**Kick-off: tracked spraying robot for greenhouses**

We are a start-up with eight growers waiting. They spray by hand, in protective suits, at up to 40 °C. They need a battery-driven boom sprayer on tracks that works the aisles with nobody on board. The first five must be with growers next season; after that we build 50 a year.

**Work**
- Carry 60 litres of spray liquid.
- Boom span 3.6 m. Nozzles adjustable from 300 to 500 mm above the floor, upright at every height.
- At least 400 litres per hectare at 0.5 m/s and 3 bar. Pressure lines must hold 6 bar.
- Top speed at least 0.75 m/s. Climb a 15% ramp fully loaded, and turn on the spot.
- Two hours' work per charge. Supply 48 V, 1,400 W in all.

**Place**
- Paved paths 650 mm wide between soft beds. Mean ground pressure below 20 kPa.
- With the boom stowed, pass doors 900 mm wide and 2.0 m high.
- Empty mass below 150 kg, for the growers' trailer ramps.
- Filling opening no higher than 850 mm; people fill it from cans.
- Mud, spray drift and light hosing: IP54 for the electrics. Wetted parts must stand the usual crop chemicals.

**People**
- Emergency stops within reach at the front and at the rear, to ISO 13850. A stop must also end spraying.
- One mechanic must reach the battery and drives without cutting a hose or cable.

**Money and maker**
- Parts and labour below €8,000 each at 50 a year.
- The maker is a sheet-metal and machining job shop. It stocks bar and plate in inch sizes, and its tumbler takes pieces up to 300 mm long.
- Tooling money is €12,000 for the whole machine.

The designer's answer:

**Weight, ground and aisle**

1. **Load cases.** I set a mass budget of 115 kg empty, but my tally of the pieces comes to about 132 kg. I size for the heavier figure: 132 + 60 = 192 kg, or 1,884 N.

2. **Footprint.** Two belts 95 mm wide, with axles 650 mm apart, give 1,884 N / (2 × 650 × 95 mm²) = 15 kPa. Belts of 120 mm, widened outward, would leave only 20 mm of path each side. These leave about 45 mm.

3. **Layout.** Battery and drives lie in a low hull, the tank sits on top, the console is at the front and the boom behind. Camera and screen thus stay ahead of the spray. The hull floor is 38 mm above ground, which keeps the lid's top at 753 mm. The price is little clearance over stones.

**A 3.6 m boom through a 900 mm door**

4. **Wings fold upward.** Each wing reaches 1,470 mm from its hinge. Folded forward beside the tank, it would stick out over 400 mm past the nose. Folded up, the machine is 796 mm wide and, with the lift down, 1,784 mm high.

5. **Parallelogram lift.** A single arm swinging 70° would tilt the nozzles by 70°. A vertical slide would collect soil. Two equal arms of 300 mm keep the nozzles upright and carry their tips from 243 to 575 mm. The moving parts weigh about 17 kg (estimate): 17 × 9.81 × 0.3 = 50 N m with the arms level. The 1,000 N actuator has a lever of 213 mm at the bottom and 88 mm at the top, so at least 88 N m. Its screw locks itself.

6. **Fold drive.** A wing with its liquid needs about 12 N m when level. On a 58 mm lever that is some 200 N of the actuator's 500 N. The spread wing rests on an adjustable padded stop, 60 mm from the hinge. A 2 mm slot at the rod's pin lets the pad give, so bumps go into the stop.

7. **What breaks first.** The wing is 28.6 mm square aluminium tube with 2 mm walls. A snag of 200 N at the tip gives 259 N m at the outer bolt hole, about 240 MPa and near yield. The tube is bolted on and is changed after a snag. At the hinge the same snag gives 294 N m on bushes 13 mm apart: 22 kN on 12 × 12.7 mm, or 144 MPa. Hence bronze-backed bushes rated at 250 MPa. The hinge pin fails this sum: 8.8 kN at each cheek, 10 mm from the bush's middle, is 88 N m, or about 440 MPa, and 304 yields near 210. It must be made of a hardened stainless steel before release, and then tested. A breakaway joint would save the tube, but adds a second hinge and latch per wing; I leave it out for cost. But with nobody on board, so stiff a wing can knock down or pin a person: wings and nose need pressure-sensitive edges in the stop circuit. Trip force, stopping distance and the load on the fold drive are to be worked out.

**Driving and turning**

8. **Right-angle gearmotors.** Two in-line motors and reducers would need about 500 mm across a hull 338 mm wide inside. Worm reducers turn the motors lengthwise. A 500 W motor gives 1.6 N m × 30 × 0.73 = 35 N m at 100 rpm, or 0.83 m/s.
 - Ramp: (279 N slope + 188 N rolling) / 2 × 0.080 m = 19 N m per track.
 - Turning on the spot, at a friction of 0.6: about 39 N m, above the rated 35 but within the 60 N m peak, so for short turns only. The reducer is rated at 70 N m.

9. **Sprocket.** A ten-tooth nylon star runs between steel rims. Its pockets open through holes in the rims, so soil is pushed out. Five M6 bolts clamp rims and steel sleeves, not nylon: 5 × 9 kN × 0.12 × 27 mm = 146 N m before slip. With the bolts out, the sprocket turns free on its hub and a dead machine can be towed.

10. **Running gear.** Four grooved rollers and an idler per side are aluminium; in steel, the eight rollers alone would weigh 6 kg more. A screw tensions the idler. There is no recoil spring, so a stone in the belt loads the axles directly. That load is still to be worked out; if axles or screws can't bear it, a spring must go in.

**Sixty litres and a dry battery**

11. **Tank.** A tank welded from sheet needs over 5 m of wetted seam each time. I spend the tooling money on one mould, and have the tank rotationally moulded in HDPE. A bay 276 × 200 mm runs across the tank and holds pump, manifold and terminal box. Blind pockets take the threaded inserts for deck and covers, so those screws pierce no wetted wall. Only the filler ring's closed-end nuts go through the tank's top.

12. **Liquid.** Ten 110° fan nozzles take 5.9 L/min at 3 bar, and a 1.5 mm stirring jet takes 1.8. The pump gives 9, and the regulator returns the rest to the tank. The pattern is about 3.97 m wide: 5.9 L / (30 m × 3.97 m) = 495 L/ha at 0.5 m/s.

13. **Wet well.** The sump and its fittings hang in a sheet-metal well, walled off from the battery and drained through the floor.

**Power, signals and stopping**

14. **Supply.** Full drive takes 2 × 500 / 0.85 = 1,176 W, and the 24 V side about 200 W: 1,380 W. Working on the flat takes about 350 W, so 80% of a 48 V, 25 Ah pack lasts 2.7 hours.

15. **Stops.** One button is high on the console's left side, the other behind the top of the boom's post. On the boom's centre bar, the rear one would sink to 311 mm with the lift down. Both work a two-channel safety relay that drops the contactor, sets the brakes, shuts the valves and stops pump and actuators. The screen stays on.

16. **Cables and hoses.** Two looms part at keyed sockets in the hull's rear wall. One enters the bay through a conduit in the tank; the other hangs in a loop to the boom. The delivery and return hoses share the second conduit.

**Making 50 a year**
- Hull, frames, lift and carrier: mostly laser-cut S235 plate and sawn tube, with torque tubes in S355, welded and powder-coated. No tools.
- Console: 1.52 mm DC01, welded, with removable aluminium panels on foam.
- Hinge blocks: S355, plasma-cut, milled, and reamed after welding.
- Lift pins: 12.7 mm stainless bar, straight from inch stock. Hinge pins: the same size, but in the hardened stainless steel of point 7.
- Shafts and axles: turned C45, zinc-plated. Wheels: turned 6061.
- Manifold and outlet block: acetal bar, drilled and tapped.
- Sensor pod: printed PA12; an injection tool would take tank-mould money.
- Small cut pieces are tumbled; longer ones have their edges brushed.
- Bought: belts, gearmotors, battery, driver, actuators, pump, valves, nozzles, screen.

**Assembly**
1. Weld and coat the hull, frames, console, arms and carrier.
2. Build the wheels, fit them in the frames, and bolt the frames on.
3. Fit shafts, gearmotors, sprockets and belts; tension and lock.
4. Fit lift bracket, battery and loom sockets.
5. Fit out the pump tray and tank, leak-test them, and bolt the tank to its deck.
6. Lower console and tank deck on; add electronics and panels.
7. Pin on arms, carrier, actuators and wings; level the stops.
8. Join hoses and looms, test the stops, flush.

For service, drain the tank, undo five hand-tight unions, two plugs and six screws, and lift the tank off with its deck.

**Check against the brief**
- 60 litres: met by calculation, at about 64.7 litres to the brim with a 6 mm wall. Sprayer tanks need 5% spare, which makes 63. A tank 20 mm lower would hold 4.28 × 4.38 × 0.2 dm = 3.7 litres less and have almost no air space: on a ramp, liquid could slop out of the lid's vent. A wall 1 mm thicker would take 1.5 litres and leave about 63.2, so the first moulding is to be measured, and the ramp tried with 60 litres aboard.
- Span: met, 3,606 mm. Nozzle height: met, 243 to 575 mm.
- 400 L/ha: met by calculation, 495. Spacing is uneven near the middle (384 and 358 mm against 410), so the pattern is to be tested.
- 6 bar: to be tested.
- 0.75 m/s: met, 0.83. Ramp: torque suffices, 19 of 35 N m. Turning: within the peak torque only, 39 of 60 N m; how long the motors may give it is to be worked out. Grip is to be tested for both.
- Two hours: to be tested; estimate 2.7.
- 48 V: met. 1,400 W: not shown. Rated drive with the boom still takes 1,380 W, but the 24 V load and the motors' efficiency are estimates, to be measured. With the lift (72 W) moving at the same time it would be 1,452 W, and turning on the spot at full speed 1,176 × 39 / 35 + 204 = 1,514 W. So the controller must always cap the tracks at 1,400 − 204 = 1,196 W, and before it starts the lift at 1,196 − 72 = 1,124 W, which slows them a little. The two fold actuators (96 W) may move only with the tracks stopped. This control isn't in the model yet. That the cap also holds in turns and jerks is to be tested.
- Path: met, 561 mm over the screw heads. Ground pressure: met, 15 kPa mean; it is higher under each roller.
- Door: met, 796 × 1,784 mm, only with the lift down.
- 150 kg: met by the 132 kg tally, to be weighed. My own 115 kg budget is missed.
- Filling height: met, 753 mm.
- IP54 and chemicals: to be tested.
- Work at 40 °C: not shown; how warm motors, driver and battery get in the closed hull is to be calculated.
- Nobody on board: camera, obstacle radar and radio are drawn, but the steering has yet to be programmed and tried.
- Emergency stops: height met, 620 mm at the front and 621 mm at the rear with the lift down; ISO 13850 asks for at least 600. In line with the switches below it, the front one's nut would foul the console's upper rail, so it sits 20 mm farther back. Reach and the rest of ISO 13850 are to be tested. A stop ends spraying: met, as both section valves shut without power.
- Service without cutting: met, but the tank must be drained and lifted first. To take a gearmotor out, the console must come off too. Whether one mechanic can lift both off alone is to be tried.
- €8,000 each and €12,000 for tooling: not costed; priced parts, labour hours and a mould quote are needed before release. Laser-cut sheet, inch stock, bought drives, a single mould and no breakaway joint serve it.
- First five next season: not yet proven. Only the tank waits for a mould, whose delivery date must be settled first.

Protection of people from wings and nose: missed. The model that follows doesn't have the pressure-sensitive edges of point 7 yet, and they hold up its release. So do the hinge pins, which it still has in 304.

design.py (build123d, millimetres) builds the pieces and their assembly, and ends with product, the parts list, where each made piece names the folder of its shop programs. Its other words: bodies: what moves as one, the first standing still; joins: how the copies of a body hold; joints: a tree, each at 0 in the pose drawn; stops: copies that meet at the end of a range; loops: pins that close a linkage; couples: gears, screws, belts and cables; rolls: how it runs on the floor; cables: drawn only; order: each copy with the way it comes from, and how far; show: about six seconds of the product at work; along: threaded on before the wire is fixed; carries: the load of its use; yearly: how many are made in a year; spec: the ratings, loads, sizes and flows of such a product; drives: what moves each axis; tools: tool points with their payload; tolerances: datums, sizes and fits that matter, by piece. Part 1 of 4:

FILE: design.py
"""Tracked greenhouse boom sprayer. It faces -y; its right side is -x. The origin is on the floor, midway between the axles."""

import math

from build123d import *


X, Y, Z = Vector(1, 0, 0), Vector(0, 1, 0), Vector(0, 0, 1)
SIDES = (-1, 1)
HAND = {-1: "right", 1: "left"}

# Stock and fits
THIN, PANEL, SHEET, PLATE, THICK = 1.52, 2.28, 3.04, 4.76, 12.7
CLEAR = {3: 3.4, 4: 4.5, 5: 5.5, 6: 6.6, 8: 9, 10: 11}
PITCH = {3: 0.5, 4: 0.7, 5: 0.8, 6: 1, 8: 1.25, 10: 1.5}
TIGHT, SLIP, HOUSING_GRIP = 0.01, 0.03, 0.02  # a k6 bearing seat; a g6 sliding seat; an N7 bore
RIVET_NUT, RIVET_NUT_SLEEVE, RIVET_NUT_L = 7, 4.5, 10.5  # M5, as set: its hole; the plain sleeve through sheet and bulge, behind which the thread starts; its length
WELD_NUT = {6: (8, 0.9), 10: (12.5, 1.15)}  # DIN 929: the pilot collar, which is also the hole, and its height
FOAM_SET = 2 / 3  # foam is squeezed by a third
R12, R12_PITCH, R14, R14_PITCH = 20.955, 1.814, 13.157, 1.337  # ISO 7-1, 1/2 and 1/4: taper R spigots in Rp ports
PORT_DEPTH, PORT_THREAD, PROUD, BARB_L = 12, 16, 2, 16  # each pipe joint seals in its thread, with PTFE sealant; its shoulder stands free, so that it can stop at any angle
UNION_THREAD, UNION_WASHER, UNION_COLLAR, UNION_L, FLY_NUT = 12, (11, 18.4, 2), 3, 34, (27, 9)  # ISO 228 G1/2 flat-faced hose union; the fly nut's diameter, and how far it screws on
WASHER_SET = 0.85 * UNION_WASHER[2]  # solid rubber is squeezed by 15%
GLANDS = {12: (15, 16, 6.5), 20: (24, 22, 12)}  # EN 62444, M12 for leads of 3 to 6.5 and M20 for looms of 6 to 12: across flats, height, bore
B6205, B6204, B6202 = (25, 52, 15), (20, 47, 14), (15, 35, 11)  # ISO 15 bore, outside, width

# Tracks
TRACK_X, TRACK_W, AXLE_Z, WHEELBASE = 232, 95, 90, 650
DRIVE_Y, IDLER_Y = -WHEELBASE / 2, WHEELBASE / 2
BELT_PITCH, TEETH, WHEEL_R, CARCASS_R = 50, 10, 75, 83
RIB_ROOT, RIB_TIP = 19, 16
LUG_W, LUG_H, LUG_ROOT, LUG_TIP = 22, 14, 22, 12
GROOVE_W = 26
ROLLER_D, ROLLER_W, ROLLER_YS = 76, 62, (-165, -65, 35, 135)
ROLLER_Z = AXLE_Z - WHEEL_R + ROLLER_D / 2
IDLER_W = 58
FRAME_IN, FRAME_TOP, FRAME_LOW, FRAME_Y = 76, 120, 36, (-235, 225)
FRAME_OUT = FRAME_IN + 2 * PLATE
FRAME_BOSSES = ((-213, 56), (-115, 84), (85, 84), (213, 56))
BOSS_PILOT, PILOT_L, ARM_H, TAKE_UP, ROLLER_L = 20, 5, 36, (-20, 6), FRAME_IN - 0.4
GUARD_R, GUARD_END, GUARD_SCREWS = 64, -180, ((-226, 98), (-189, 98), (-189, 46))
FORK_OUT, FORK_BACK, FORK_H, TENSION_Y = FRAME_IN - 0.6, 236, 31.75, 198
FORK_IN = FORK_OUT - 2 * PLATE
END_PLAY, AXLE_THREAD = 0.15, 20
STANDING, CAP_STEP = 0.02, 2  # the wheels' inner rings stand still, and slide on their axle, which is so much thinner under the caps
BEARING_SET, LABYRINTH, CAP_GRIP = 2.5, 0.5, 0.03  # the wheels' bearings lie so far behind their faces, under caps with this gap, reamed so much under size
WHEEL_GRIP = 0.03  # an N6 bore, at its least: the outer rings turn with the aluminium wheels, which widen in the warmth
IDLER_HOLES = (86, 8, 25)  # pitch circle, count, diameter

# Hull and deck
HULL_HALF, HULL_REAR, HULL_NOSE, HULL_FLOOR, NOSE_CUT, NOSE_TOP = 174, 255, -388, 38, 27, 164
HULL_IN, FLOOR_TOP = HULL_HALF - PLATE, HULL_FLOOR + SHEET
DECK_TOP, LEDGE_TOP_Y, LEDGE_LIP, SKIRT_LOW = 208, -361, (-392, 167), 182
DECK_UNDER, DECK_HALF = DECK_TOP - SHEET, HULL_HALF + SHEET + 0.4
DECK_SEAM, SKIRT_SCREWS, SKIRT_SCREW_Z = -170, (-335, -200, -140, 40, 220), 190  # the tank and a foam strip cover the seam
HULL_TOP, REAR_IN = DECK_UNDER - SHEET - 0.5, HULL_REAR - SHEET
NOSE_EDGE = ((HULL_NOSE, NOSE_TOP - 2.6), (LEDGE_TOP_Y + 3.3, HULL_TOP))  # as far under the ledge as the top edge is under the deck
HULL_SEAL = (4, 4.76)  # width and free height
BULKHEAD_Y, LOOM_Z, LOOM_XS, GROMMET_HOLE, GROMMET_MOUTH = -18, 186, (-50, 50), 25, 14
SOCKET_X, LOOM_SOCKET_Z, LOOM_PLUG = 108, 178, (9, 42)  # the plug's distance from the socket's flange, and its length
WELL_HALF, WELL_Y, WELL_WINDOW = 88, 180, (168, 80, 150)  # a wet well takes the tank's sump and fittings, and a hand reaches their unions through its window
TOW_X, TOW_Z, TOW_W, TOW_OUT = 110, 70, 46, 24
DECK_HOLE_Y, DECK_HOLE_D = -266, 60

# Track drive, measured outward from the hull side's inner face
HOUSING_D, HOUSING_IN, NOSE_D, NOSE_OUT, DRIVE_PCD = 96, 34, 62, 34, 80
HOUSING_FLAT = 40  # from the axle: the flange's underside stands 9 above the floor, clear of the hull's weld
SEAL = (25, 40, 7)
PILOT_H, SEAT_END, REDUCER_W, WORM_Z, RATIO = 4, 24, 70, 44, 30
BEARING_ZS = (PILOT_H - HOUSING_IN, SEAT_END - B6205[2])
REDUCER_X = HULL_IN - HOUSING_IN - REDUCER_W / 2
MOTOR_YS = (49, 170, 205, 228)  # flange, brake, encoder and end, from the axle
MOTOR_HOLES = [(a * 29, b * 36) for a in SIDES for b in SIDES]
RIM_T, STAR_T, HUB_D, HUB_FLANGE, HUB_BORE, SPROCKET_PCD, SPROCKET_BOLTS = 6.35, 25, 36, (72, 8), 20, 54, 5
POCKET_ROOT, MUD_PCD, MUD_D = 48, 118, 20
STAR_SLEEVE_D, STAR_ROOM = 12, 0.4  # the bolts clamp rims and steel sleeves only, which slip at 145 N m; the nylon is so much thinner, and free to swell
SPROCKET_FLOAT = 1.2  # with its five bolts out, the sprocket runs free behind the end washer, and the robot can be towed
HUB_L = HUB_FLANGE[1] + 2 * RIM_T + STAR_T + SPROCKET_FLOAT
HUB_X = TRACK_X - STAR_T / 2 - RIM_T - HUB_FLANGE[1]
SHAFT_Z = (-HOUSING_IN - REDUCER_W + 4, HUB_X - HULL_IN, HUB_X - HULL_IN + HUB_L - 1)  # inner end, shoulder, outer end
REDUCER_KEY, HUB_KEY, KEY_GRIP = (8, 7, 50, 4), (6, 6, 32, 3.5), 0.02  # DIN 6885 A: width, height, length, depth in the shaft; a P9 keyway
KEY_ZS = (-HOUSING_IN - REDUCER_W / 2, SHAFT_Z[1] + 20)
DRIVE_HOLES = [(a * DRIVE_PCD / 8**0.5, b * DRIVE_PCD / 8**0.5) for a in SIDES for b in SIDES]

# Power parts in the hull
BATTERY, BATTERY_Y = (270, 180, 130), 85
PAD_FREE, PAD_T = 5, 3.5  # the foam under the pack, free and as the straps squeeze it
STRAP_YS, STRAP_W, STRAP_SCREW_X = (25, 145), 25, 150.5
DRIVER, DRIVER_Z = (190, 50, 120), 108
DRIVER_HOLES = [(a * 88, b * 45) for a in SIDES for b in SIDES]
CONTACTOR_Y, FOOT_SCREW_X = -150, 32

# Tank
TANK_HALF, TANK_Y, TANK_Z, TANK_WALL = 220, (-200, 250), (210, 705), 6
TANK_R_FRONT, TANK_R_REAR, TANK_R_EDGE = 26, 16, 12
TANK_FEET = [(a * 135, y) for a in SIDES for y in (-140, 30, 200)]
COVER, BAY_Y, BAY_Z = (325, 238), 52, 461
COVER_SCREWS = [(a * 150, b * 108) for a in SIDES for b in SIDES]
BAY, BAY_R, BAY_LIP_R, BAY_DRAFT = (276, 200), 25, 8, 1
BAY_FLOOR, COVER_X = BAY_Z - BAY[1] / 2, TANK_HALF + 1
LID_Y, LID_D, LID_TOP, FILLER_D, RING_D, RING_H, RING_PCD, GASKET_T = 48, 162, 753, 110, 148, 26, 129, 2
RING_SCREWS = [(RING_PCD / 2 * math.sin(math.radians(60 * k)), RING_PCD / 2 * math.cos(math.radians(60 * k))) for k in range(6)]
RING_NUT_D = 6
INSERTS = {  # self-tapping, by their inside thread: outside thread, its pitch, length, drilled pilot, flange and its thickness
    5: (10, 2.5, 20, 8.4, 16, COVER_X - TANK_HALF), 8: (14, 3, 25, 11.8, 20, TANK_Z[0] - DECK_TOP)}
INSERT_SOCKET, PILOT_STOCK, PILOT_SPARE = 3, 1, 2  # the depth of the hexagon that drives them; the pockets are moulded so much narrower, and drilled so much deeper
PIN_BUILD = 1.08  # the skin over a mould pin, as a share of the wall
RING_THREAD = (TANK_WALL + 2, TANK_WALL + 10)  # below the tank's face: the ring's rivet nuts are plain through wall and bulge
SUMP, SUMP_Y, SUMP_Z, SUMP_CORNER, SUMP_EDGE, SUMP_ROOT = (72, 48), 210, 165, 14, 8, 3.5
PORT_D, PORT_X, PORT_OUT, JET_D = 25, 60, 10, 1.5
SUCTION, AGITATOR, PROBE = Vector(0, SUMP_Y, SUMP_Z), Vector(PORT_X, SUMP_Y, TANK_Z[0]), Vector(-PORT_X, SUMP_Y, TANK_Z[0])
RETURN = Vector(36, TANK_Y[1], 640)  # the regulator spills freely into the top of the tank
CONDUIT_XS, CONDUIT_Z, CONDUIT_D, CONDUIT_L = (-100, 76), 486, 50, 70
MAT_FRONT, SEAM_SEAL_W = -155, 30

# Outlet behind the hull, below the sump: shut-off valve and strainer to the right, drain cock to the left
OUTLET, OUTLET_AT, OUTLET_SCREWS = (50, 50.8, 50.8), Vector(0, 355, 136), [(s * 18, s * 19) for s in SIDES]
SHELF_W, SHELF_END, SHELF_TOP = 60, 383, OUTLET_AT.Z - OUTLET[2] / 2
VALVE_MID, VALVE_L, STRAINER_MID, STRAINER_TOP, BOWL_THREAD, TAIL_L, ELBOW_ARM = 22, 48, 27, 20, (40, 2, 8), 12, 34
STRAINER_OUT, SMALL_TAIL_L = STRAINER_TOP + UNION_THREAD + 2, 8

# Pump bay
FOOT_H, TRAY_Y, TRAY_LIP, TRAY_SCREWS = 10, (-58, 160), 30, (-70, 70)
TRAY_UNDER = BAY_FLOOR + FOOT_H
TRAY_TOP, TRAY_SCREW_Z, LINE_Z = TRAY_UNDER + SHEET, TRAY_UNDER + 22, TRAY_UNDER + 33
TRAY_FEET = [(a * 175, y) for a in SIDES for y in (-35, 120)] + [(0, BAY_Y)]  # a full tank lifts the bay's floor: the middle foot keeps it off the pump's screws
PUMP_AT, PUMP_PORT, PUMP_FOOT = (-10, 92), (68, 102), 9.5
PUMP_HOLES = [(a * 48, b * 32) for a in SIDES for b in SIDES]
MANIFOLD, MANIFOLD_AT = (150, 34, 70), (163, 31)  # it lies fore and aft, behind the left cover
VALVE_XS, GAUGE_X, SENSOR_X, MANIFOLD_SCREWS = (-41, 13), 39, 57, (-15, 60)  # each fitting can be turned in beside its neighbours
GALLERY_Z, GALLERY_D, GALLERY_L, INLET_Z, RISER_D, BLOCK_THREAD = 52, 14, 140, LINE_Z - TRAY_TOP, 12, 15
METER_L, VALVE_BARB, KNOB_AT, KNOB_D, DIAL_D = 38, (32, 14), 15, 28, 50
BOX, BOX_SCREW, BOX_FOOT, BAY_BOX_AT, GLAND_PITCH = (130, 56, 40), 72, 5, (-180, 78), 28
BOX_GLANDS = {(column, row): 20 if (column, row) == (1, 3) else 12 for column in SIDES for row in range(4)}  # the large one takes the bay loom

# Console
CONSOLE_HALF, CONSOLE_BACK, CONSOLE_FRONT, CONSOLE_TOP, KNEE_Z, LEAN = 177, -203, -357, 675, 427, 15
CONSOLE_IN = CONSOLE_HALF - THIN
SLOPE_L = (CONSOLE_TOP - KNEE_Z) / math.cos(math.radians(LEAN))
BROW_Y = CONSOLE_FRONT + (CONSOLE_TOP - KNEE_Z) * math.tan(math.radians(LEAN))
RAIL = 15.875
RAIL_X = CONSOLE_IN - RAIL / 2
UPPER_RAIL, UPPER_MID = (246, 115, 80), 127  # length; half the distance of the panel's screws and of the side's
LOWER_RAIL, LOWER_MID = (188, 86, 55), 329
DRIP_EDGE, SCREEN_FOAM = 4, 2  # the roof sheds water over the screen panel
UPPER_PANEL, LOWER_PANEL = (0.3, SLOPE_L - 3), (DECK_TOP + 0.6, KNEE_Z - 0.3)
FACE_SET, GASKET_W, WINDOW_W, UPPER_WINDOW, LOWER_WINDOW = 2, 10, 314, (22, 234), (228, 408)  # a welded face lies a gasket's thickness behind the panels
RAIL_SET, STIFFENER = FACE_SET + THIN + RAIL / 2, (300, 18)
VENT, VENT_HOLE, VENT_Y, VENT_ZS = (66, 80, 6), (56, 70), -248, (324, 499)
SCREEN, SCREEN_MID, SCREEN_BOX, GLASS, MASK = (280, 216, 8), 130, (246, 182, 42), (230, 170), (262, 198)
SCREEN_SCREWS = [(a * 133, b * 70) for a in SIDES for b in SIDES]
FITTING_X, FITTING_Z, FITTING_HOLE, KEY_Z, PANEL_HOLE = 91, 356, (30, 20), 373, 22.3
KEY_NOTCH = (3.2, 24.1)  # IEC 60947-5-1: its width, and the hole's size across it
SIDE_CONTROLS_Y, ISOLATOR_Z, FUSE_Z, SOCKET_Z = -272, 400, 335, 290
STOP_AT = (-252, 620)  # farther back than the others, clear of the upper rail
SIDE_HOLES = [STOP_AT, (SIDE_CONTROLS_Y, FUSE_Z), (SIDE_CONTROLS_Y, SOCKET_Z)]
ISOLATOR_FLANGE, ISOLATOR_D, ISOLATOR_L, ISOLATOR_STUD, FUSE_L = (60, 5), 46, 66, 13, 60
ISOLATOR_SCREWS = [(a * 24, b * 24) for a in SIDES for b in SIDES]
POD_W, POD_Z, POD_OUT, POD_ROOF, POD_FALL, POD_WALL = 60, (231, 305), 88, 54, 4, 3
POD_H, POD_GAP = POD_Z[1] - POD_Z[0], SCREEN_FOAM * FOAM_SET
POD_SCREWS, CAMERA_OUT, POD_LEAD_Z, POD_HOLE = [(a * 21, z) for a in SIDES for z in (9, POD_H - 9)], 58, 281, 20
POD_LEADS = {"aerial": (-4, 2, 2), "camera": (0, -4, 3), "radar": (4, 2, 3)}  # place in the grommet, and diameter
E_PLATE, E_PLATE_Z, STANDOFF = (280, 300), 420, 8
E_PLATE_SCREWS = [(a * 128, b * 138) for a in SIDES for b in SIDES]
BOARD, BOARD_AT = (230, 116, 1.6), (0, -70)
BOARD_SCREWS = [(a * 110, b * 53) for a in SIDES for b in SIDES] + [(0, 0)]
PLUGS = {  # x, the board's upper or lower edge, columns of pins; no two are alike, so that none fits another's socket
    "safety": (-62, 1, 5), "screen": (-12, 1, 2), "supply": (45, 1, 3), "pump switch": (85, 1, 1),
    "bay loom": (-70, -1, 7), "drive": (-5, -1, 6), "boom loom": (65, -1, 8)}
PLUG_PITCH, PLUG_DEPTH, PLUG_PEG, RECEIVER_PLUG_X = 4.2, 13.9, 6.6, -94  # Molex Mini-Fit Jr 5569: first pins and pegs from the edge; the receiver's is a JST XH
MODULES = {  # place on the plate, case, half the distance of its screws
    "converter": ((62, 55), (74, 70, 32), 44), "safety relay": ((-62, 55), (90, 72, 24), 51), "receiver": ((-70, 118), (45, 28, 16), 28), "fuse block": ((62, 118), (44, 30, 26), 28)}
MODULE_SCREWS = [(x + s * reach, y) for (x, y), _, reach in MODULES.values() for s in SIDES]

# Lift
PIVOT_Y, PIVOT_ZS, LINK_L, LINK_ANGLE, LIFT_RANGE = 290, (268, 428), 300, 25, (-20, 50)
LINK_SECTION, LINK_END, LINK_X, TUBE_WALL, TUBE_R = (25.4, 31.75), 16, 150, 2, 3
PIN_D, PIN_HOLE, EYE_PIN_D, PIN_END = 12.7, 13, 7.938, 4
CLIPS = {PIN_D: (10, 1.3, 20, 1.2), EYE_PIN_D: (6, 0.75, 12, 0.7)}  # DIN 6799: the groove and its width, the clip and its thickness
BUSH_D, BUSH_FLANGE, BUSH_T = 15.08, 22.2, 1.17  # flanged polymer bush, 1/2 x 19/32 inch
BARREL_D, BARREL_WALL, BARREL_L, LINK_BUSH_L, HINGE_BUSH_L = 19.05, 2.2, 34, 19, 12
ARM_HALF = HULL_IN - BUSH_T - 0.6
CARRIER_Y = PIVOT_Y + LINK_L * math.cos(math.radians(LINK_ANGLE))
CARRIER_ZS = [z + LINK_L * math.sin(math.radians(LINK_ANGLE)) for z in PIVOT_ZS]
BRACKET_Z, BRACKET_BOLTS = (56, 450), [(a * 142, z) for a in SIDES for z in (75, 185)]
LUG_REACH, LUG_R, EYE_HOLE = 25.3, 12, 8.3
BOOM_Y, BOOM_Z, BAR, POST_TOP, POST_PIN_Z = 600, 540, (25.4, 38.1), 859, 700
POST, LUG_LAP = BAR[0], 20  # square tube; its two lugs lap its sides
POST_PIN = Vector(0, BOOM_Y - POST / 2 - LUG_REACH, POST_PIN_Z)
BASE_PIN = Vector(0, HULL_REAR + PLATE + LUG_REACH, 335)
LIFT_CLOSED, LIFT_STROKE = 312, 200  # the range takes 317 to 508 between the eyes
STATION, STATION_SCREW, STATION_Z = (76, 60, 44), 44, 850  # the rear emergency stop, behind the post's top: 621 above the floor with the lift down
GEAR_CASE, MOTOR_OFFSET, MOTOR_D, MOTOR_CAP = (16, 34), 32, 32, (35, 28)  # the actuators' gear case, from the rear eye; the motor beside the tube; its cap's diameter and length
LIFT_CAN, FOLD_CAN = 72, 48  # the motors' lengths
FOLD_ROLL = 75  # the lift motor lies on top of its tube; each fold motor lies behind its tube, so many degrees from upright

# Wings, measured from the hinge pin
HINGE_X, BLOCK = 330, (40, 16)
WING, WING_SPAN, WING_BOLTS, SLEEVE_D = 28.575, (80, 1470), (98, 176), 12
HORN, CHEEK_END, CHEEK_W, CHEEK_TAIL = (60, 63), 190, (-15, 21), 22
SHOULDER, GUSSET_L = (46, 32), 60  # the root's top falls from the horn to the hinge, and on to the centre bar
HORN_SLOT = 2  # the rod runs out to its current limit, and presses the spread wing onto its stop, so that it cannot hop; the pad gives within this slot
STOP_U, STOP_W, STOP_BAR, STOP_PAD = HORN[0], 14, 15.875, 25  # a square bar, bolted between the cheeks under the horn, lands on the stop's pad
REST_ROOT, REST_TIP = (-17, 12), (-10, 0)  # the rest's underside and top, at the hinge and at the stop; it bears 330 N at the wing's tip
STOP_SEAT = (STOP_U - 14, STOP_U + 14)
FOLD_PIN, FOLD_CLOSED, FOLD_STROKE = (32, 35), 233, 130  # the range takes 236 to 359 between the eyes
NOZZLE_FIRST, NOZZLE_PITCH, NOZZLES, NOZZLE_DROP = 220, 410, 4, 68
NOZZLE_US = [NOZZLE_FIRST + k * NOZZLE_PITCH for k in range(NOZZLES)]
CENTRE_NOZZLE_X, SHANK_L, SHANK_DROP = 192, 30, 14  # two more nozzles close the pattern behind the hull
PIPE_D, PIPE_WALL, PIPE_DROP, PIPE_SPAN, OUTLET_D = 12.7, 1, 24.5, (195, 1466), 5
PIPE_POSTS, POST_D = (270, 835, 1400), 9.525


# Sketches and features that many pieces use
def half_section(*points):
    """For a revolve about Z: corners as (diameter, z)."""
    with BuildSketch(Plane.XZ) as sketch:
        Polygon(*[(d / 2, z) for d, z in points], align=None)
    return sketch.sketch


def outline(*corners, on=Plane.XY):
    """A polygon; a third number rounds that corner."""
    with BuildSketch(on) as sketch:
        Polygon(*[c[:2] for c in corners], align=None)
        for x, y, r in (c for c in corners if len(c) == 3):
            fillet(sketch.vertices().sort_by_distance((x, y, 0))[0], r)
    return sketch.sketch


def bent(t, *line, on):
    """The section of bent sheet: the metal lies left of the line, and each inside radius is one thickness."""
    ways = [(Vector(b) - Vector(a)).normalized() for a, b in zip(line, line[1:])]
    near, far = [], []
    for point, a, b in zip(line, [ways[0], *ways], [*ways, ways[-1]]):
        across = Vector(point) + Z.cross(a + b) * (t / (1 + a.dot(b)))
        turn = a.cross(b).Z
        radii = ((), ()) if abs(turn) < 1e-6 else ((2 * t,), (t,)) if turn > 0 else ((t,), (2 * t,))
        near.append((*point, *radii[0]))
        far.append((across.X, across.Y, *radii[1]))
    return outline(*near, *far[::-1], on=on)


def tube_section(w, h, on):
    with BuildSketch(on) as sketch:
        RectangleRounded(w, h, TUBE_R)
        RectangleRounded(w - 2 * TUBE_WALL, h - 2 * TUBE_WALL, TUBE_R - TUBE_WALL, mode=Mode.SUBTRACT)
    return sketch.sketch


def block(xs, ys, zs, mode=Mode.ADD):
    with Locations([(sum(xs) / 2, sum(ys) / 2, sum(zs) / 2)]):
        Box(abs(xs[1] - xs[0]), abs(ys[1] - ys[0]), abs(zs[1] - zs[0]), mode=mode)


def boss(starts, way, d, length, mode=Mode.ADD):
    with Locations([Plane(start, z_dir=way) for start in starts]):
        Cylinder(d / 2, length, align=(Align.CENTER, Align.CENTER, Align.MIN), mode=mode)


def bore(starts, way, d, depth):
    boss(starts, way, d, depth, Mode.SUBTRACT)


def pierce(middles, way, d, length=60):
    bore([Vector(m) - way * (length / 2) for m in middles], way, d, length)


def window(middle, way, across, w, h, r, length=60):
    with BuildSketch(Plane(middle, x_dir=across, z_dir=way)) as sketch:
        RectangleRounded(w, h, r)
    extrude(sketch.sketch, length / 2, both=True, mode=Mode.SUBTRACT)


def keyed_holes(middles, way=Z, notch=Y):
    """For 22 mm panel devices, with the notch that keeps each from turning."""
    for middle in middles:
        with BuildSketch(Plane(middle, x_dir=notch, z_dir=way)) as sketch:
            Circle(PANEL_HOLE / 2)
            Rectangle(KEY_NOTCH[1] - PANEL_HOLE / 2, KEY_NOTCH[0], align=(Align.MIN, Align.CENTER))
        extrude(sketch.sketch, 5, both=True, mode=Mode.SUBTRACT)


def about(size):
    return -size / 2, size / 2


def on_circle(pcd, count, first=0):
    return [(pcd / 2 * math.cos(math.radians(first + 360 * k / count)), pcd / 2 * math.sin(math.radians(first + 360 * k / count))) for k in range(count)]


def tapped_end(d, z, way, depth):
    """Corners of a blind thread in an end face, from the drill's point to the mouth."""
    core, deep = d - PITCH[d], depth + 3 * PITCH[d]
    return [(0, z + way * (deep + 0.3 * core)), (core, z + way * deep), (core, z + way * depth), (d, z + way * depth), (d, z)]


def side_of_slope(s, inward=0):
    """(y, z) at s up the console's sloping edge, and so far behind it."""
    sin, cos = math.sin(math.radians(LEAN)), math.cos(math.radians(LEAN))
    return CONSOLE_FRONT + s * sin + inward * cos, KNEE_Z + s * cos - inward * sin


# ---------------------------------------------------------------- hull
def make_hull_side():
    with BuildPart() as p:
        extrude(outline((HULL_NOSE + NOSE_CUT, HULL_FLOOR, 6), (HULL_REAR, HULL_FLOOR, 6), (HULL_REAR, HULL_TOP), (*NOSE_EDGE[1], HULL_SEAL[1]), NOSE_EDGE[0], (HULL_NOSE, HULL_FLOOR + NOSE_CUT, 6)), PLATE / 2, both=True)
        pierce([(DRIVE_Y, AXLE_Z)], Z, NOSE_D + 0.3)
        pierce([(DRIVE_Y + a, AXLE_Z + b) for a, b in DRIVE_HOLES], Z, CLEAR[8])
        pierce(FRAME_BOSSES, Z, WELD_NUT[10][0])
        pierce([(y, SKIRT_SCREW_Z) for y in SKIRT_SCREWS], Z, WELD_NUT[6][0])
    return p.part


def make_hull_bottom():
    with BuildPart() as p:
        extrude(bent(SHEET, (HULL_NOSE, NOSE_TOP), (HULL_NOSE, HULL_FLOOR + NOSE_CUT), (HULL_NOSE + NOSE_CUT, HULL_FLOOR), (HULL_REAR, HULL_FLOOR), (HULL_REAR, DECK_UNDER), on=Plane.YZ), HULL_IN, both=True)
        pierce([(x, HULL_REAR, z) for x, z in BRACKET_BOLTS], Y, CLEAR[8], 10)
        keyed_holes([(s * SOCKET_X, HULL_REAR, LOOM_SOCKET_Z) for s in SIDES], Y, Z)
        window((0, HULL_REAR, WELL_WINDOW[2]), Y, X, *WELL_WINDOW[:2], 12, 10)
        pierce([(s * STRAP_SCREW_X, y, HULL_FLOOR) for s in SIDES for y in STRAP_YS], Z, 6, 10)
        pierce([(s * FOOT_SCREW_X, CONTACTOR_Y, HULL_FLOOR) for s in SIDES], Z, 5, 10)
        pierce([(0, DRIVE_Y, HULL_FLOOR)], Z, 5, 10)  # drain
        pierce([(s * PORT_X, SUMP_Y, HULL_FLOOR) for s in SIDES], Z, 16, 10)  # the wet well's drains
    return p.part


def make_bulkhead():
    with BuildPart() as p:
        extrude(outline((8 - HULL_IN, FLOOR_TOP), (HULL_IN - 8, FLOOR_TOP), (HULL_IN, FLOOR_TOP + 8), (HULL_IN, DECK_UNDER), (-HULL_IN, DECK_UNDER), (-HULL_IN, FLOOR_TOP + 8)), SHEET / 2, both=True)
        pierce([(x, LOOM_Z) for x in (*LOOM_XS, 0)], Z, GROMMET_HOLE)
        for x in (*LOOM_XS, 0):  # finished looms are laid in from above
            block((x - GROMMET_MOUTH / 2, x + GROMMET_MOUTH / 2), (LOOM_Z, DECK_TOP), about(SHEET), Mode.SUBTRACT)
        pierce([(x, DRIVER_Z + z) for x, z in DRIVER_HOLES], Z, RIVET_NUT)
    return p.part


def make_wet_well():
    with BuildPart() as p:
        extrude(bent(THIN, (WELL_HALF, REAR_IN), (WELL_HALF, WELL_Y), (-WELL_HALF, WELL_Y), (-WELL_HALF, REAR_IN), on=Plane.XY.offset(FLOOR_TOP)), DECK_UNDER - FLOOR_TOP, dir=Z)
        fillet(p.edges().filter_by(Axis.X).group_by(Axis.Y)[-1].group_by(Axis.Z)[0], SHEET)  # follows the hull's bend
    return p.part


def make_hull_seal():
    """Foam strip round the hull's rim and the wet well, at its free height."""
    with BuildPart() as p:
        (w, h), x, y = HULL_SEAL, WELL_HALF + THIN, WELL_Y - THIN
        for first in (-HULL_IN - w, HULL_IN):
            extrude(bent(h, *NOSE_EDGE, (HULL_REAR, HULL_TOP), on=Plane.YZ.offset(first)), w, dir=X)
        block(about(2 * HULL_HALF), (HULL_NOSE - h, HULL_NOSE), (HULL_FLOOR, DECK_TOP), Mode.SUBTRACT)
        block(about(2 * HULL_IN), (HULL_NOSE, HULL_NOSE + SHEET), (NOSE_TOP, NOSE_TOP + h + 1))
        half = [(x, y, 2 * THIN), (x, REAR_IN), (HULL_IN, REAR_IN), (HULL_IN, REAR_IN - SHEET), (x + SHEET, REAR_IN - SHEET), (x + SHEET, y - SHEET, 4 * THIN)]
        extrude(outline(*half, *[(-a, *rest) for a, *rest in half[::-1]], on=Plane.XY.offset(HULL_TOP - 2)), h + 2, dir=Z)
    return p.part


def make_tow_lug():
    with BuildPart() as p:
        extrude(outline((-TOW_W / 2, 0), (-TOW_W / 2, -TOW_OUT, 12), (TOW_W / 2, -TOW_OUT, 12), (TOW_W / 2, 0)), PLATE)
        pierce([(0, -TOW_OUT / 2)], Z, 12)
    return p.part


def deck_channel(front, rear):
    with BuildPart() as p:
        extrude(bent(SHEET, (DECK_HALF, SKIRT_LOW), (DECK_HALF, DECK_TOP), (-DECK_HALF, DECK_TOP), (-DECK_HALF, SKIRT_LOW), on=Plane.XZ.offset(-rear)), rear - front, dir=-Y)
        pierce([(s * DECK_HALF, y, SKIRT_SCREW_Z) for s in SIDES for y in SKIRT_SCREWS if front < y < rear], X, 7, 10)
    return p.part


def make_deck():
    with BuildPart() as p:
        skirt_front, relief = -349, 5
        add(deck_channel(skirt_front, DECK_SEAM - 1.5))
        block(about(2 * DECK_HALF - 20), (skirt_front - relief, skirt_front), (DECK_UNDER, DECK_TOP))
        extrude(bent(SHEET, (skirt_front - relief, DECK_TOP), (LEDGE_TOP_Y, DECK_TOP), LEDGE_LIP, on=Plane.YZ), DECK_HALF, both=True)
        pierce([(0, DECK_HOLE_Y, DECK_TOP)], Z, DECK_HOLE_D, 10)
    return p.part


def well_notch():
    window((0, HULL_REAR, DECK_TOP), Z, X, 2 * WELL_HALF, 2 * (HULL_REAR - WELL_Y), 4, 10)


def make_tank_deck():
    """It lifts off with the drained tank, and lays open battery, contactor and motor driver. Five fly nuts and two plugs, all undone by hand from behind, free the tank."""
    with BuildPart() as p:
        add(deck_channel(DECK_SEAM, HULL_REAR - 0.5))
        pierce([(x, y, DECK_TOP) for x, y in TANK_FEET], Z, 10, 10)
        well_notch()
    return p.part


def make_battery_tray():
    with BuildPart() as p:
        half = BATTERY[1] / 2 + THIN + 0.5
        extrude(bent(THIN, (-half, 22), (-half, 0), (half, 0), (half, 22), on=Plane.YZ), STRAP_SCREW_X + 8, both=True)
        pierce([(s * STRAP_SCREW_X, y - BATTERY_Y) for s in SIDES for y in STRAP_YS], Z, 7, 10)
        window((0, 0), Z, X, BATTERY[0] - 70, BATTERY[1] - 70, 20)
    return p.part


def make_battery_pad():
    with BuildPart() as p:
        with BuildSketch():
            RectangleRounded(BATTERY[0] - 2, BATTERY[1] - 3, 5)
            RectangleRounded(BATTERY[0] - 70, BATTERY[1] - 70, 20, mode=Mode.SUBTRACT)
        extrude(amount=PAD_FREE)
    return p.part


def make_battery_strap():
    with BuildPart() as p:
        half, top, toe = BATTERY[0] / 2 + 0.3, PAD_T + BATTERY[2], STRAP_SCREW_X + 8
        extrude(bent(SHEET, (-toe, 0), (-half, 0), (-half, top), (half, top), (half, 0), (toe, 0), on=Plane.XZ), STRAP_W / 2, both=True)
        pierce([(s * STRAP_SCREW_X, 0) for s in SIDES], Z, 7, 10)
    return p.part


# ---------------------------------------------------------------- undercarriage
def make_track_frame():
    with BuildPart() as p:
        half, (front, rear), tip = FRAME_OUT / 2, FRAME_Y, IDLER_Y + 24
        extrude(bent(PLATE, (half, FRAME_LOW), (half, FRAME_TOP), (-half, FRAME_TOP), (-half, FRAME_LOW), on=Plane.XZ.offset(-rear)), rear - front, dir=-Y)
        for x in (-half, half - PLATE):
            arm = outline((rear, FRAME_LOW), (rear + 55, AXLE_Z - ARM_H / 2, 30), (tip, AXLE_Z - ARM_H / 2, 16), (tip, AXLE_Z + ARM_H / 2, 16), (rear, AXLE_Z + ARM_H / 2), on=Plane.YZ.offset(x))
            extrude(arm, PLATE, dir=X)
        pierce([(0, y, ROLLER_Z) for y in ROLLER_YS], X, 8.4, 100)
        pierce([(0, y, z) for y, z in FRAME_BOSSES], X, BOSS_PILOT + 0.3, 100)
        pierce([(0, y, z) for y, z in GUARD_SCREWS], X, 4, 100)
        for y in ROLLER_YS:
            window((0, y, FRAME_TOP), Z, X, 46, 76, 20, 12)  # sheds soil
        with BuildSketch(Plane.YZ):
            with Locations((IDLER_Y + sum(TAKE_UP) / 2, AXLE_Z)):
                SlotCenterToCenter(TAKE_UP[1] - TAKE_UP[0], 10.5)
            with Locations((TENSION_Y - 21, AXLE_Z - 7)):
                RectangleRounded(42, 36, 5)  # a spanner reaches the tension screw and its nut
        extrude(amount=half, both=True, mode=Mode.SUBTRACT)
    return p.part


BOSS_L = TRACK_X - FRAME_OUT / 2 - HULL_HALF


def make_frame_boss():
    with BuildPart() as p:
        end = BOSS_L + PILOT_L
        revolve(half_section((CLEAR[10], 0), (24, 0), (25, 0.5), (25, BOSS_L), (BOSS_PILOT, BOSS_L), (BOSS_PILOT, end - 0.5), (BOSS_PILOT - 1, end), (CLEAR[10], end)), Axis.Z)
    return p.part


def make_sprocket_guard():
    """Its lower edge is level with the frame's, 21 above the belt's ground run."""
    with BuildPart() as p:
        top = AXLE_Z + GUARD_R
        with BuildSketch():
            with Locations((DRIVE_Y, AXLE_Z)):
                Circle(GUARD_R)
            add(outline((DRIVE_Y, FRAME_LOW), (GUARD_END, FRAME_LOW, 6), (GUARD_END, top - 9, 6), (FRAME_Y[0], top), (DRIVE_Y, top)))  # the top falls away under the belt's sag
            with Locations((DRIVE_Y, FRAME_LOW)):
                Rectangle(2 * GUARD_R, GUARD_R, align=(Align.CENTER, Align.MAX), mode=Mode.SUBTRACT)
        extrude(amount=SHEET / 2, both=True)
        pierce(GUARD_SCREWS, Z, CLEAR[4])
    return p.part


def make_tension_plate():
    with BuildPart() as p:
        half, top = FRAME_IN / 2 - 0.2, FRAME_TOP - PLATE - AXLE_Z
        extrude(outline((-half, -18), (half, -18), (half, top - 6), (half - 6, top), (6 - half, top), (-half, top - 6)), THICK)
        pierce([(0, 0)], Z, 10)
    return p.part


def make_idler_fork():
    with BuildPart() as p:
        half, back = FORK_OUT / 2, FORK_BACK - IDLER_Y
        extrude(bent(PLATE, (-half, FORK_H / 2), (-half, back), (half, back), (half, FORK_H / 2), on=Plane.XY), FORK_H / 2, both=True)
        pierce([(0, 0)], X, 10.5, 100)
    return p.part


def wheel_section(d, w, bearing):
    """A grooved wheel with a bearing seat at each end."""
    seat, deep = bearing[1] - WHEEL_GRIP, bearing[2] + BEARING_SET
    floor, waist, h = d - 2 * (LUG_H + 2), bearing[1] - 5, w / 2
    half = [(waist, h - deep), (seat, h - deep), (seat, h - 0.5), (seat + 1, h), (d - 4, h), (d, h - 2), (d, GROOVE_W / 2), (floor, GROOVE_W / 2)]
    return half_section(*half, *[(a, -z) for a, z in half[::-1]])


def axle_section(bearing, w, length, thread):
    """A fixed axle with a thread in each end. The bearings slide on it; each cap stops on a shoulder, just short of its inner ring."""
    d, seat, h, shoulder = bearing[0] - STANDING, bearing[0] - CAP_STEP + TIGHT, length / 2, w / 2 - BEARING_SET + END_PLAY
    half = [(d, shoulder - 0.2), (d - 0.4, shoulder), (seat, shoulder), (seat, h - 0.3), (seat - 0.6, h), *tapped_end(thread, h, -1, AXLE_THREAD)[::-1]]
    return half_section(*half, *[(a, -z) for a, z in half[::-1]])


def cap_section(bearing, room, hub):
    """A spacer, pressed onto the axle up to its shoulder. Its hub guides the bearing's inner ring, and its two steps form a labyrinth with the wheel's bore and face."""
    inside, step, rim = bearing[0] - CAP_STEP - CAP_GRIP, bearing[1] - 2 * LABYRINTH, bearing[1] + 6
    face, end = BEARING_SET + LABYRINTH, room / 2 + BEARING_SET - 2 * END_PLAY
    return half_section((inside + 0.5, 0), (hub, 0), (hub, LABYRINTH), (step, LABYRINTH), (step, face), (rim, face), (rim, end), (inside, end), (inside, 0.25))


def make_roller():
    with BuildPart() as p:
        revolve(wheel_section(ROLLER_D, ROLLER_W, B6202), Axis.Z)
    return p.part


def make_idler():
    with BuildPart() as p:
        revolve(wheel_section(2 * WHEEL_R, IDLER_W, B6204), Axis.Z)
        pierce(on_circle(*IDLER_HOLES[:2]), Z, IDLER_HOLES[2], IDLER_W)
    return p.part


def make_roller_axle():
    with BuildPart() as p:
        revolve(axle_section(B6202, ROLLER_W, ROLLER_L, 8), Axis.Z)
    return p.part


def make_idler_axle():
    with BuildPart() as p:
        revolve(axle_section(B6204, IDLER_W, FORK_IN, 10), Axis.Z)
    return p.part


def make_roller_spacer():
    with BuildPart() as p:
        revolve(cap_section(B6202, ROLLER_L - ROLLER_W, 20), Axis.Z)
    return p.part


def make_idler_spacer():
    with BuildPart() as p:
        revolve(cap_section(B6204, FORK_IN - IDLER_W, 26), Axis.Z)
    return p.part


def make_bearing_housing():
    with BuildPart() as p:
        seat, lip = B6205[1] - HOUSING_GRIP, SEAL[1]
        revolve(half_section((seat + 1, -HOUSING_IN), (HOUSING_D - 2, -HOUSING_IN), (HOUSING_D, 1 - HOUSING_IN), (HOUSING_D, 0), (NOSE_D, 0), (NOSE_D, NOSE_OUT - 1), (NOSE_D - 2, NOSE_OUT),
                             (lip + 1, NOSE_OUT), (lip, NOSE_OUT - 0.5), (lip, SEAT_END), (seat, SEAT_END), (seat, 0.5 - HOUSING_IN)), Axis.Z)
        block((HOUSING_FLAT, HOUSING_D), about(HOUSING_D), (-HOUSING_IN, 0), Mode.SUBTRACT)
        bore([(a, b, 0) for a, b in DRIVE_HOLES], -Z, CLEAR[8], HOUSING_IN)
    return p.part


def make_drive_shaft():
    with BuildPart() as p:
        (inner, shoulder, outer), seat, collar = SHAFT_Z, B6205[0] + TIGHT, 31
        slide, hub, (first, second) = B6205[0] - SLIP, HUB_BORE - SLIP, BEARING_ZS
        revolve(half_section((0, inner), (slide - 2, inner), (slide, inner + 1), (slide, first - 2), (seat, first - 1), (seat, first + B6205[2]), (collar, first + B6205[2]), (collar, second - END_PLAY), (seat, second - END_PLAY),
                             (seat, shoulder - 1), (seat - 1, shoulder), (hub, shoulder), (hub, outer - 1), (hub - 2, outer), *tapped_end(8, outer, -1, 18)[::-1]), Axis.Z)
        for z, d, (w, _, length, deep) in zip(KEY_ZS, (B6205[0], HUB_BORE), (REDUCER_KEY, HUB_KEY)):
            with BuildSketch(Plane((d / 2 - deep, 0, z), x_dir=Z, z_dir=X)):
                SlotOverall(length, w - KEY_GRIP)
            extrude(amount=deep + 1, mode=Mode.SUBTRACT)
    return p.part


HUB_KEYWAY = HUB_BORE / 2 + 2.8  # DIN 6885


def make_sprocket_hub():
    with BuildPart() as p:
        (flange, t), barrel = HUB_FLANGE, HUB_D
        revolve(half_section((HUB_BORE + 1, 0), (flange - 1, 0), (flange, 0.5), (flange, t), (barrel, t), (barrel, HUB_L - 1), (barrel - 2, HUB_L), (HUB_BORE + 1, HUB_L), (HUB_BORE, HUB_L - 0.5), (HUB_BORE, 0.5)), Axis.Z)
        block((0, HUB_KEYWAY), about(HUB_KEY[0]), (0, HUB_L), Mode.SUBTRACT)
        bore(on_circle(SPROCKET_PCD, SPROCKET_BOLTS), Z, 6, t)
    return p.part


def make_sprocket_star():
    with BuildPart() as p:
        half = [(WHEEL_R + 2, LUG_ROOT / 2 + 4), (WHEEL_R - LUG_H - 1.5, LUG_TIP / 2 + 1.5, 10), (POCKET_ROOT, LUG_TIP / 2 + 1.5, 6)]  # soil passes under the lug, and out through the rims
        pocket = outline(*half, *[(r, -across, *rest) for r, across, *rest in half[::-1]])
        with BuildSketch():
            Circle(WHEEL_R)
            with PolarLocations(0, TEETH):  # one pocket for each lug of the belt
                add(pocket, mode=Mode.SUBTRACT)
        extrude(amount=(STAR_T - STAR_ROOM) / 2, both=True)
        pierce([(0, 0)], Z, HUB_D + 0.2)
        pierce(on_circle(SPROCKET_PCD, SPROCKET_BOLTS), Z, STAR_SLEEVE_D + 0.1)
    return p.part


def make_sprocket_sleeve():
    with BuildPart() as p:
        Cylinder(STAR_SLEEVE_D / 2, STAR_T)
        chamfer(p.edges().filter_by(GeomType.CIRCLE), 0.3)
        pierce([(0, 0)], Z, CLEAR[6])
    return p.part


def make_sprocket_rim():
    with BuildPart() as p:
        Cylinder(WHEEL_R, RIM_T)
        pierce([(0, 0)], Z, HUB_D + 0.3)
        pierce(on_circle(SPROCKET_PCD, SPROCKET_BOLTS), Z, CLEAR[6])
        pierce(on_circle(MUD_PCD, TEETH), Z, MUD_D)  # one beside each pocket
    return p.part


def make_end_washer():
    with BuildPart() as p:
        Cylinder(HUB_D / 2 + 3, PLATE, align=(Align.CENTER, Align.CENTER, Align.MIN))
        pierce([(0, 0)], Z, CLEAR[8])
    return p.part


# ---------------------------------------------------------------- tank
POCKETS = {  # mouth and way in
    8: [(Vector(x, y, TANK_Z[0]), Z) for x, y in TANK_FEET],
    5: [(Vector(s * TANK_HALF, BAY_Y + y, BAY_Z + z), X * -s) for s in SIDES for y, z in COVER_SCREWS]}


def insert_pocket(d, skin=0):
    """The room of a mould pin, with the skin that grows over it."""
    length, pilot = INSERTS[d][2:4]
    r, root = (pilot - PILOT_STOCK) / 2 + skin * PIN_BUILD, skin / 4
    top = length + PILOT_SPARE + 1 + r
    foot = [(r + 2 * root, 0), (r + 2 * root, skin), (r, skin, root)] if skin else [(r, 0)]
    with BuildPart() as p:
        revolve(outline((0, 0), *foot, (r, top, r - 0.5), (0, top), on=Plane.XZ), Axis.Z)
    return p.part


def tank_body(inset=0):
    """The tank's moulded outside, or with an inset the room within. The bay's core has draft on its roof and sides, and a level floor.
    The pockets for the inserts of deck and covers are moulded blind: the wetted wall is closed over them."""
    with BuildPart() as p:
        half, front, rear = TANK_HALF - inset, TANK_Y[0] + inset, TANK_Y[1] - inset
        plan = outline((-half, front, TANK_R_FRONT - inset), (half, front, TANK_R_FRONT - inset), (half, rear, TANK_R_REAR - inset), (-half, rear, TANK_R_REAR - inset), on=Plane.XY.offset(TANK_Z[0] + inset))
        extrude(plan, TANK_Z[1] - TANK_Z[0] - 2 * inset, dir=Z)
        fillet(p.edges().filter_by(Plane.XY), TANK_R_EDGE - inset)
        taper = TANK_HALF * math.tan(math.radians(BAY_DRAFT))
        for s in SIDES:
            for x, less in ((0, 2 * taper), (s * TANK_HALF, 0)):
                with BuildSketch(Plane.YZ.offset(x)):
                    with Locations((BAY_Y, BAY_Z - less / 2)):
                        RectangleRounded(BAY[0] - less + 2 * inset, BAY[1] - less + 2 * inset, BAY_R + inset)
            loft(ruled=True, mode=Mode.SUBTRACT)
        mouths = [e for face in p.faces().filter_by(Plane.YZ) for wire in face.inner_wires() for e in wire.edges()]
        fillet(mouths, BAY_LIP_R - inset)
        with BuildSketch(Plane.XY.offset(SUMP_Z + inset)):
            with Locations((0, SUMP_Y)):
                RectangleRounded(SUMP[0] - 2 * inset, SUMP[1] - 2 * inset, SUMP_CORNER - inset)
        extrude(amount=TANK_Z[0] - SUMP_Z)
        fillet(p.faces().filter_by(Plane.XY).sort_by(Axis.Z)[1].inner_wires()[0].edges(), SUMP_ROOT + inset)
        fillet(p.edges().group_by(Axis.Z)[0], SUMP_EDGE - inset)
        for d, mouths in POCKETS.items():
            pocket = insert_pocket(d, inset)
            with Locations([Plane(mouth, z_dir=way) for mouth, way in mouths]):
                add(pocket, mode=Mode.SUBTRACT)
    return p.part


def make_tank():
    with BuildPart() as p:
        add(tank_body())
        add(tank_body(TANK_WALL), mode=Mode.SUBTRACT)
        pierce([(0, LID_Y, TANK_Z[1])], Z, FILLER_D, 20)
        pierce([(x, LID_Y + y, TANK_Z[1]) for x, y in RING_SCREWS], Z, RING_NUT_D, 20)
        for d, (_, _, length, pilot, _, _) in INSERTS.items():
            for mouth, way in POCKETS[d]:
                bore([mouth], way, pilot, length + PILOT_SPARE)
        bore([SUCTION, AGITATOR, PROBE], Z, PORT_D, TANK_WALL)
        bore([RETURN], -Y, PORT_D, TANK_WALL)
        bore([(x, TANK_Y[1], CONDUIT_Z) for x in CONDUIT_XS], -Y, CONDUIT_D, CONDUIT_L)
    return p.part


def make_conduit():
    with BuildPart() as p:
        d, inside = CONDUIT_D - 0.2, CONDUIT_D - 8
        revolve(half_section((inside + 3, 3), (d + 8, 3), (d + 10, 2), (d + 10, 0), (d, 0), (d, 1 - CONDUIT_L), (d - 2, -CONDUIT_L), (inside + 2, -CONDUIT_L), (inside, 1 - CONDUIT_L), (inside, 1.5)), Axis.Z)
    return p.part


def make_tank_mat():
    with BuildPart() as p:
        block(about(2 * HULL_IN), (MAT_FRONT, TANK_Y[1] - 10), (DECK_TOP, TANK_Z[0]))
        pierce([(x, y, DECK_TOP) for x, y in TANK_FEET], Z, 22)
        well_notch()
    return p.part

def make_seam_seal():
    """The tank squeezes it onto the seam between the two decks."""
    with BuildPart() as p:
        block(about(2 * HULL_HALF), (MAT_FRONT - 0.5 - SEAM_SEAL_W, MAT_FRONT - 0.5), (0, (TANK_Z[0] - DECK_TOP) / FOAM_SET))
    return p.part


def make_filler_gasket():
    with BuildPart() as p:
        Cylinder(RING_D / 2, GASKET_T / FOAM_SET, align=(Align.CENTER, Align.CENTER, Align.MIN))
        pierce([(0, 0)], Z, FILLER_D)
        pierce(RING_SCREWS, Z, 9.5)
    return p.part


def make_bay_cover():
    with BuildPart() as p:
        with BuildSketch():
            RectangleRounded(*COVER, 3)
        extrude(amount=PANEL / 2, both=True)
        pierce(COVER_SCREWS, Z, 7)
        pierce([(y, TRAY_SCREW_Z - BAY_Z) for y in TRAY_SCREWS], Z, 6)
    return p.part


def make_gauge_cover():
    """The left cover: the gauge is read, and the regulator set, through it."""
    with BuildPart() as p:
        add(make_bay_cover())
        y, z = MANIFOLD_AT[1] - BAY_Y, TRAY_TOP + GALLERY_Z - BAY_Z
        pierce([(y + GAUGE_X, z)], Z, DIAL_D - 2)
        pierce([(y - MANIFOLD[0] / 2 - KNOB_AT, z)], Z, KNOB_D + 6)
    return p.part


TRAY_NUTS = [(PUMP_AT[0] + x, PUMP_AT[1] + y) for x, y in PUMP_HOLES] + [(BAY_BOX_AT[0], BAY_BOX_AT[1] + s * BOX_SCREW) for s in SIDES]


def make_pump_tray():
    with BuildPart() as p:
        section = bent(SHEET, (-COVER_X, TRAY_LIP), (-COVER_X, 0), (COVER_X, 0), (COVER_X, TRAY_LIP), on=Plane.XZ.offset(-TRAY_Y[1]))
        extrude(section, TRAY_Y[1] - TRAY_Y[0], dir=-Y)
        pierce([(s * COVER_X, BAY_Y + y, TRAY_SCREW_Z - TRAY_UNDER) for s in SIDES for y in TRAY_SCREWS], X, RIVET_NUT, 10)
        pierce(TRAY_NUTS, Z, RIVET_NUT, 10)
        pierce([(MANIFOLD_AT[0], MANIFOLD_AT[1] + x) for x in MANIFOLD_SCREWS], Z, CLEAR[5], 10)
    return p.part


HALF_INCH, QUARTER_INCH = (R12, R12_PITCH, 19), (R14, R14_PITCH, 11.8)  # Rp ports: thread, pitch, tap drill
MANIFOLD_PORTS = [  # mouth, way in, port, the tap drill's depth
    ((-MANIFOLD[0] / 2, 0, GALLERY_Z), X, HALF_INCH, 20),
    *[((x, 0, MANIFOLD[2]), -Z, HALF_INCH, MANIFOLD[2] - GALLERY_Z + 3) for x in VALVE_XS],
    ((SENSOR_X, 0, MANIFOLD[2]), -Z, QUARTER_INCH, MANIFOLD[2] - GALLERY_Z),
    *[((GAUGE_X, s * MANIFOLD[1] / 2, GALLERY_Z), Y * -s, QUARTER_INCH, MANIFOLD[1] / 2 + 1) for s in SIDES],  # the gauge, and the agitator's branch
    ((VALVE_XS[0], MANIFOLD[1] / 2, INLET_Z), -Y, HALF_INCH, MANIFOLD[1] / 2 + 3)]
OUTLET_PORTS = [*[((s * OUTLET[0] / 2, 0, 0), X * -s, HALF_INCH, 20) for s in SIDES], ((0, -OUTLET[1] / 2, 0), Y, HALF_INCH, 20)]


def tap_block(ports, screws):
    for mouth, way, (d, _, core), deep in ports:
        bore([mouth], way, core, deep)
        bore([mouth], way, d, PORT_THREAD)
    bore(screws, Z, 5, BLOCK_THREAD)
    bore(screws, Z, 5 - PITCH[5], BLOCK_THREAD + 3)


def make_manifold():
    with BuildPart() as p:
        Box(*MANIFOLD, align=(Align.CENTER, Align.CENTER, Align.MIN))
        bore([(-MANIFOLD[0] / 2, 0, GALLERY_Z)], X, GALLERY_D, GALLERY_L)
        bore([(VALVE_XS[0], 0, MANIFOLD[2])], -Z, RISER_D, MANIFOLD[2] - INLET_Z + 3)
        tap_block(MANIFOLD_PORTS, [(x, 0, 0) for x in MANIFOLD_SCREWS])
    return p.part


def make_outlet_block():
    with BuildPart() as p:
        Box(*OUTLET)
        pierce([(0, 0)], X, GALLERY_D, OUTLET[0])
        tap_block(OUTLET_PORTS, [(x, y, -OUTLET[2] / 2) for x, y in OUTLET_SCREWS])
    return p.part


def make_outlet_shelf():
    with BuildPart() as p:
        half, root = SHELF_W / 2, HULL_REAR + PLATE
        extrude(outline((-half, root), (half, root), (half, SHELF_END, 6), (-half, SHELF_END, 6)), PLATE)
        pierce([(x, OUTLET_AT.Y + y) for x, y in OUTLET_SCREWS], Z, CLEAR[5])
    return p.part


# ---------------------------------------------------------------- console
SIDE_SCREWS = [side_of_slope(UPPER_MID + s * UPPER_RAIL[2], RAIL_SET) for s in SIDES] + [(CONSOLE_FRONT + RAIL_SET, LOWER_MID + s * LOWER_RAIL[2]) for s in SIDES]
UPPER_SCREWS, LOWER_SCREWS = ([(a * RAIL_X, mid + b * sizes[1]) for a in SIDES for b in SIDES] for mid, sizes in ((UPPER_MID, UPPER_RAIL), (LOWER_MID, LOWER_RAIL)))


def face_line(top):
    """The face's outside in (y, z), from that height over the knee to the deck."""
    lean, y = math.radians(LEAN), CONSOLE_FRONT + FACE_SET
    knee = KNEE_Z - FACE_SET * math.tan(lean / 2)
    return (y + (top - knee) * math.tan(lean), top), (y, knee), (y, DECK_TOP)


def console_wall():
    with BuildPart() as p:
        extrude(outline((CONSOLE_BACK, DECK_TOP, 2 * THIN), (CONSOLE_BACK, CONSOLE_TOP, 2 * THIN), *face_line(CONSOLE_TOP)), THIN / 2, both=True)
        pierce(SIDE_SCREWS, Z, CLEAR[5])
    return p.part


def make_console_side():
    with BuildPart() as p:
        add(console_wall())
        for z in VENT_ZS:
            window((VENT_Y, z), Z, X, *VENT_HOLE, 1)
    return p.part


def make_control_side():
    with BuildPart() as p:
        add(console_wall())
        keyed_holes(SIDE_HOLES)
        pierce([(SIDE_CONTROLS_Y, ISOLATOR_Z)], Z, ISOLATOR_D + 1)
        pierce([(SIDE_CONTROLS_Y + y, ISOLATOR_Z + z) for y, z in ISOLATOR_SCREWS], Z, CLEAR[4])
    return p.part


def make_console_back():
    with BuildPart() as p:
        extrude(bent(THIN, (CONSOLE_FRONT + FACE_SET + THIN, DECK_TOP), (CONSOLE_BACK, DECK_TOP), (CONSOLE_BACK, CONSOLE_TOP), (BROW_Y - DRIP_EDGE, CONSOLE_TOP), on=Plane.YZ), CONSOLE_IN, both=True)
        window((0, (CONSOLE_FRONT + CONSOLE_BACK) / 2, DECK_TOP), Z, X, 2 * CONSOLE_IN - 30, CONSOLE_BACK - CONSOLE_FRONT - 30, 10, 10)  # its edge is welded to the deck
        pierce([(x, CONSOLE_BACK, E_PLATE_Z + z) for x, z in E_PLATE_SCREWS], Y, 7.1, 10)  # M4 clinch standoffs
    return p.part


def make_console_face():
    """Welded tight all round."""
    with BuildPart() as p:
        extrude(bent(THIN, *face_line(CONSOLE_TOP - THIN), on=Plane.YZ), CONSOLE_IN, both=True)
        for place, (low, high), screws in ((SLOPE, UPPER_WINDOW, UPPER_SCREWS), (FRONT, LOWER_WINDOW, LOWER_SCREWS)):
            plane = Plane(place)
            window(plane.from_local_coords((0, (low + high) / 2)), plane.z_dir, X, WINDOW_W, high - low, 3, 10)
            pierce([plane.from_local_coords(screw) for screw in screws], plane.z_dir, 6, 10)
    return p.part


def panel_gasket(span, screws):
    with BuildPart() as p:
        with BuildSketch():
            with Locations((0, sum(span) / 2)):
                RectangleRounded(2 * CONSOLE_HALF, span[1] - span[0] - 1, 2)
                RectangleRounded(WINDOW_W, span[1] - span[0] - 1 - 2 * GASKET_W, 3, mode=Mode.SUBTRACT)
        extrude(amount=FACE_SET / FOAM_SET)
        pierce(screws, Z, 10.5)  # for the spacers that set its squeeze
    return p.part


def make_upper_gasket():
    return panel_gasket(UPPER_PANEL, UPPER_SCREWS)


def make_lower_gasket():
    return panel_gasket(LOWER_PANEL, LOWER_SCREWS)


def make_panel_stiffener():
    """On edge behind each long side of a panel, it keeps the gasket squeezed between the screws."""
    with BuildPart() as p:
        half, deep = STIFFENER[0] / 2, STIFFENER[1]
        extrude(outline((-half, 0), (half, 0), (half, 6), (half - 30, deep), (30 - half, deep), (-half, 6)), SHEET / 2, both=True)
    return p.part


def make_screen_panel():
    with BuildPart() as p:
        block(about(2 * CONSOLE_HALF), UPPER_PANEL, (0, PANEL))
        fillet(p.edges().filter_by(Axis.Z), 2)
        window((0, SCREEN_MID), Z, X, SCREEN_BOX[0] + 2, SCREEN_BOX[1] + 2, 2)
        pierce(UPPER_SCREWS, Z, 6)
        pierce([(x, SCREEN_MID + y) for x, y in SCREEN_SCREWS], Z, CLEAR[4])
    return p.part


def make_switch_panel():
    with BuildPart() as p:
        block(about(2 * CONSOLE_HALF), LOWER_PANEL, (0, PANEL))
        fillet(p.edges().filter_by(Axis.Z), 2)
        pierce(LOWER_SCREWS, Z, 6)
        for s in SIDES:
            window((s * FITTING_X, FITTING_Z), Z, X, *FITTING_HOLE, 0.5)
        keyed_holes([(0, KEY_Z)])
        pierce([(x, POD_Z[0] + z) for x, z in POD_SCREWS], Z, 4)
        pierce([(0, POD_LEAD_Z)], Z, POD_HOLE)  # the leads of camera, radar and aerial
    return p.part


def rail(length, panel, side):
    with BuildPart() as p:
        Box(RAIL, length, RAIL)
        pierce([(0, s * panel) for s in SIDES], Z, 5)
        pierce([(0, s * side) for s in SIDES], X, 5)
    return p.part


def make_upper_rail():
    return rail(*UPPER_RAIL)


def make_lower_rail():
    return rail(*LOWER_RAIL)
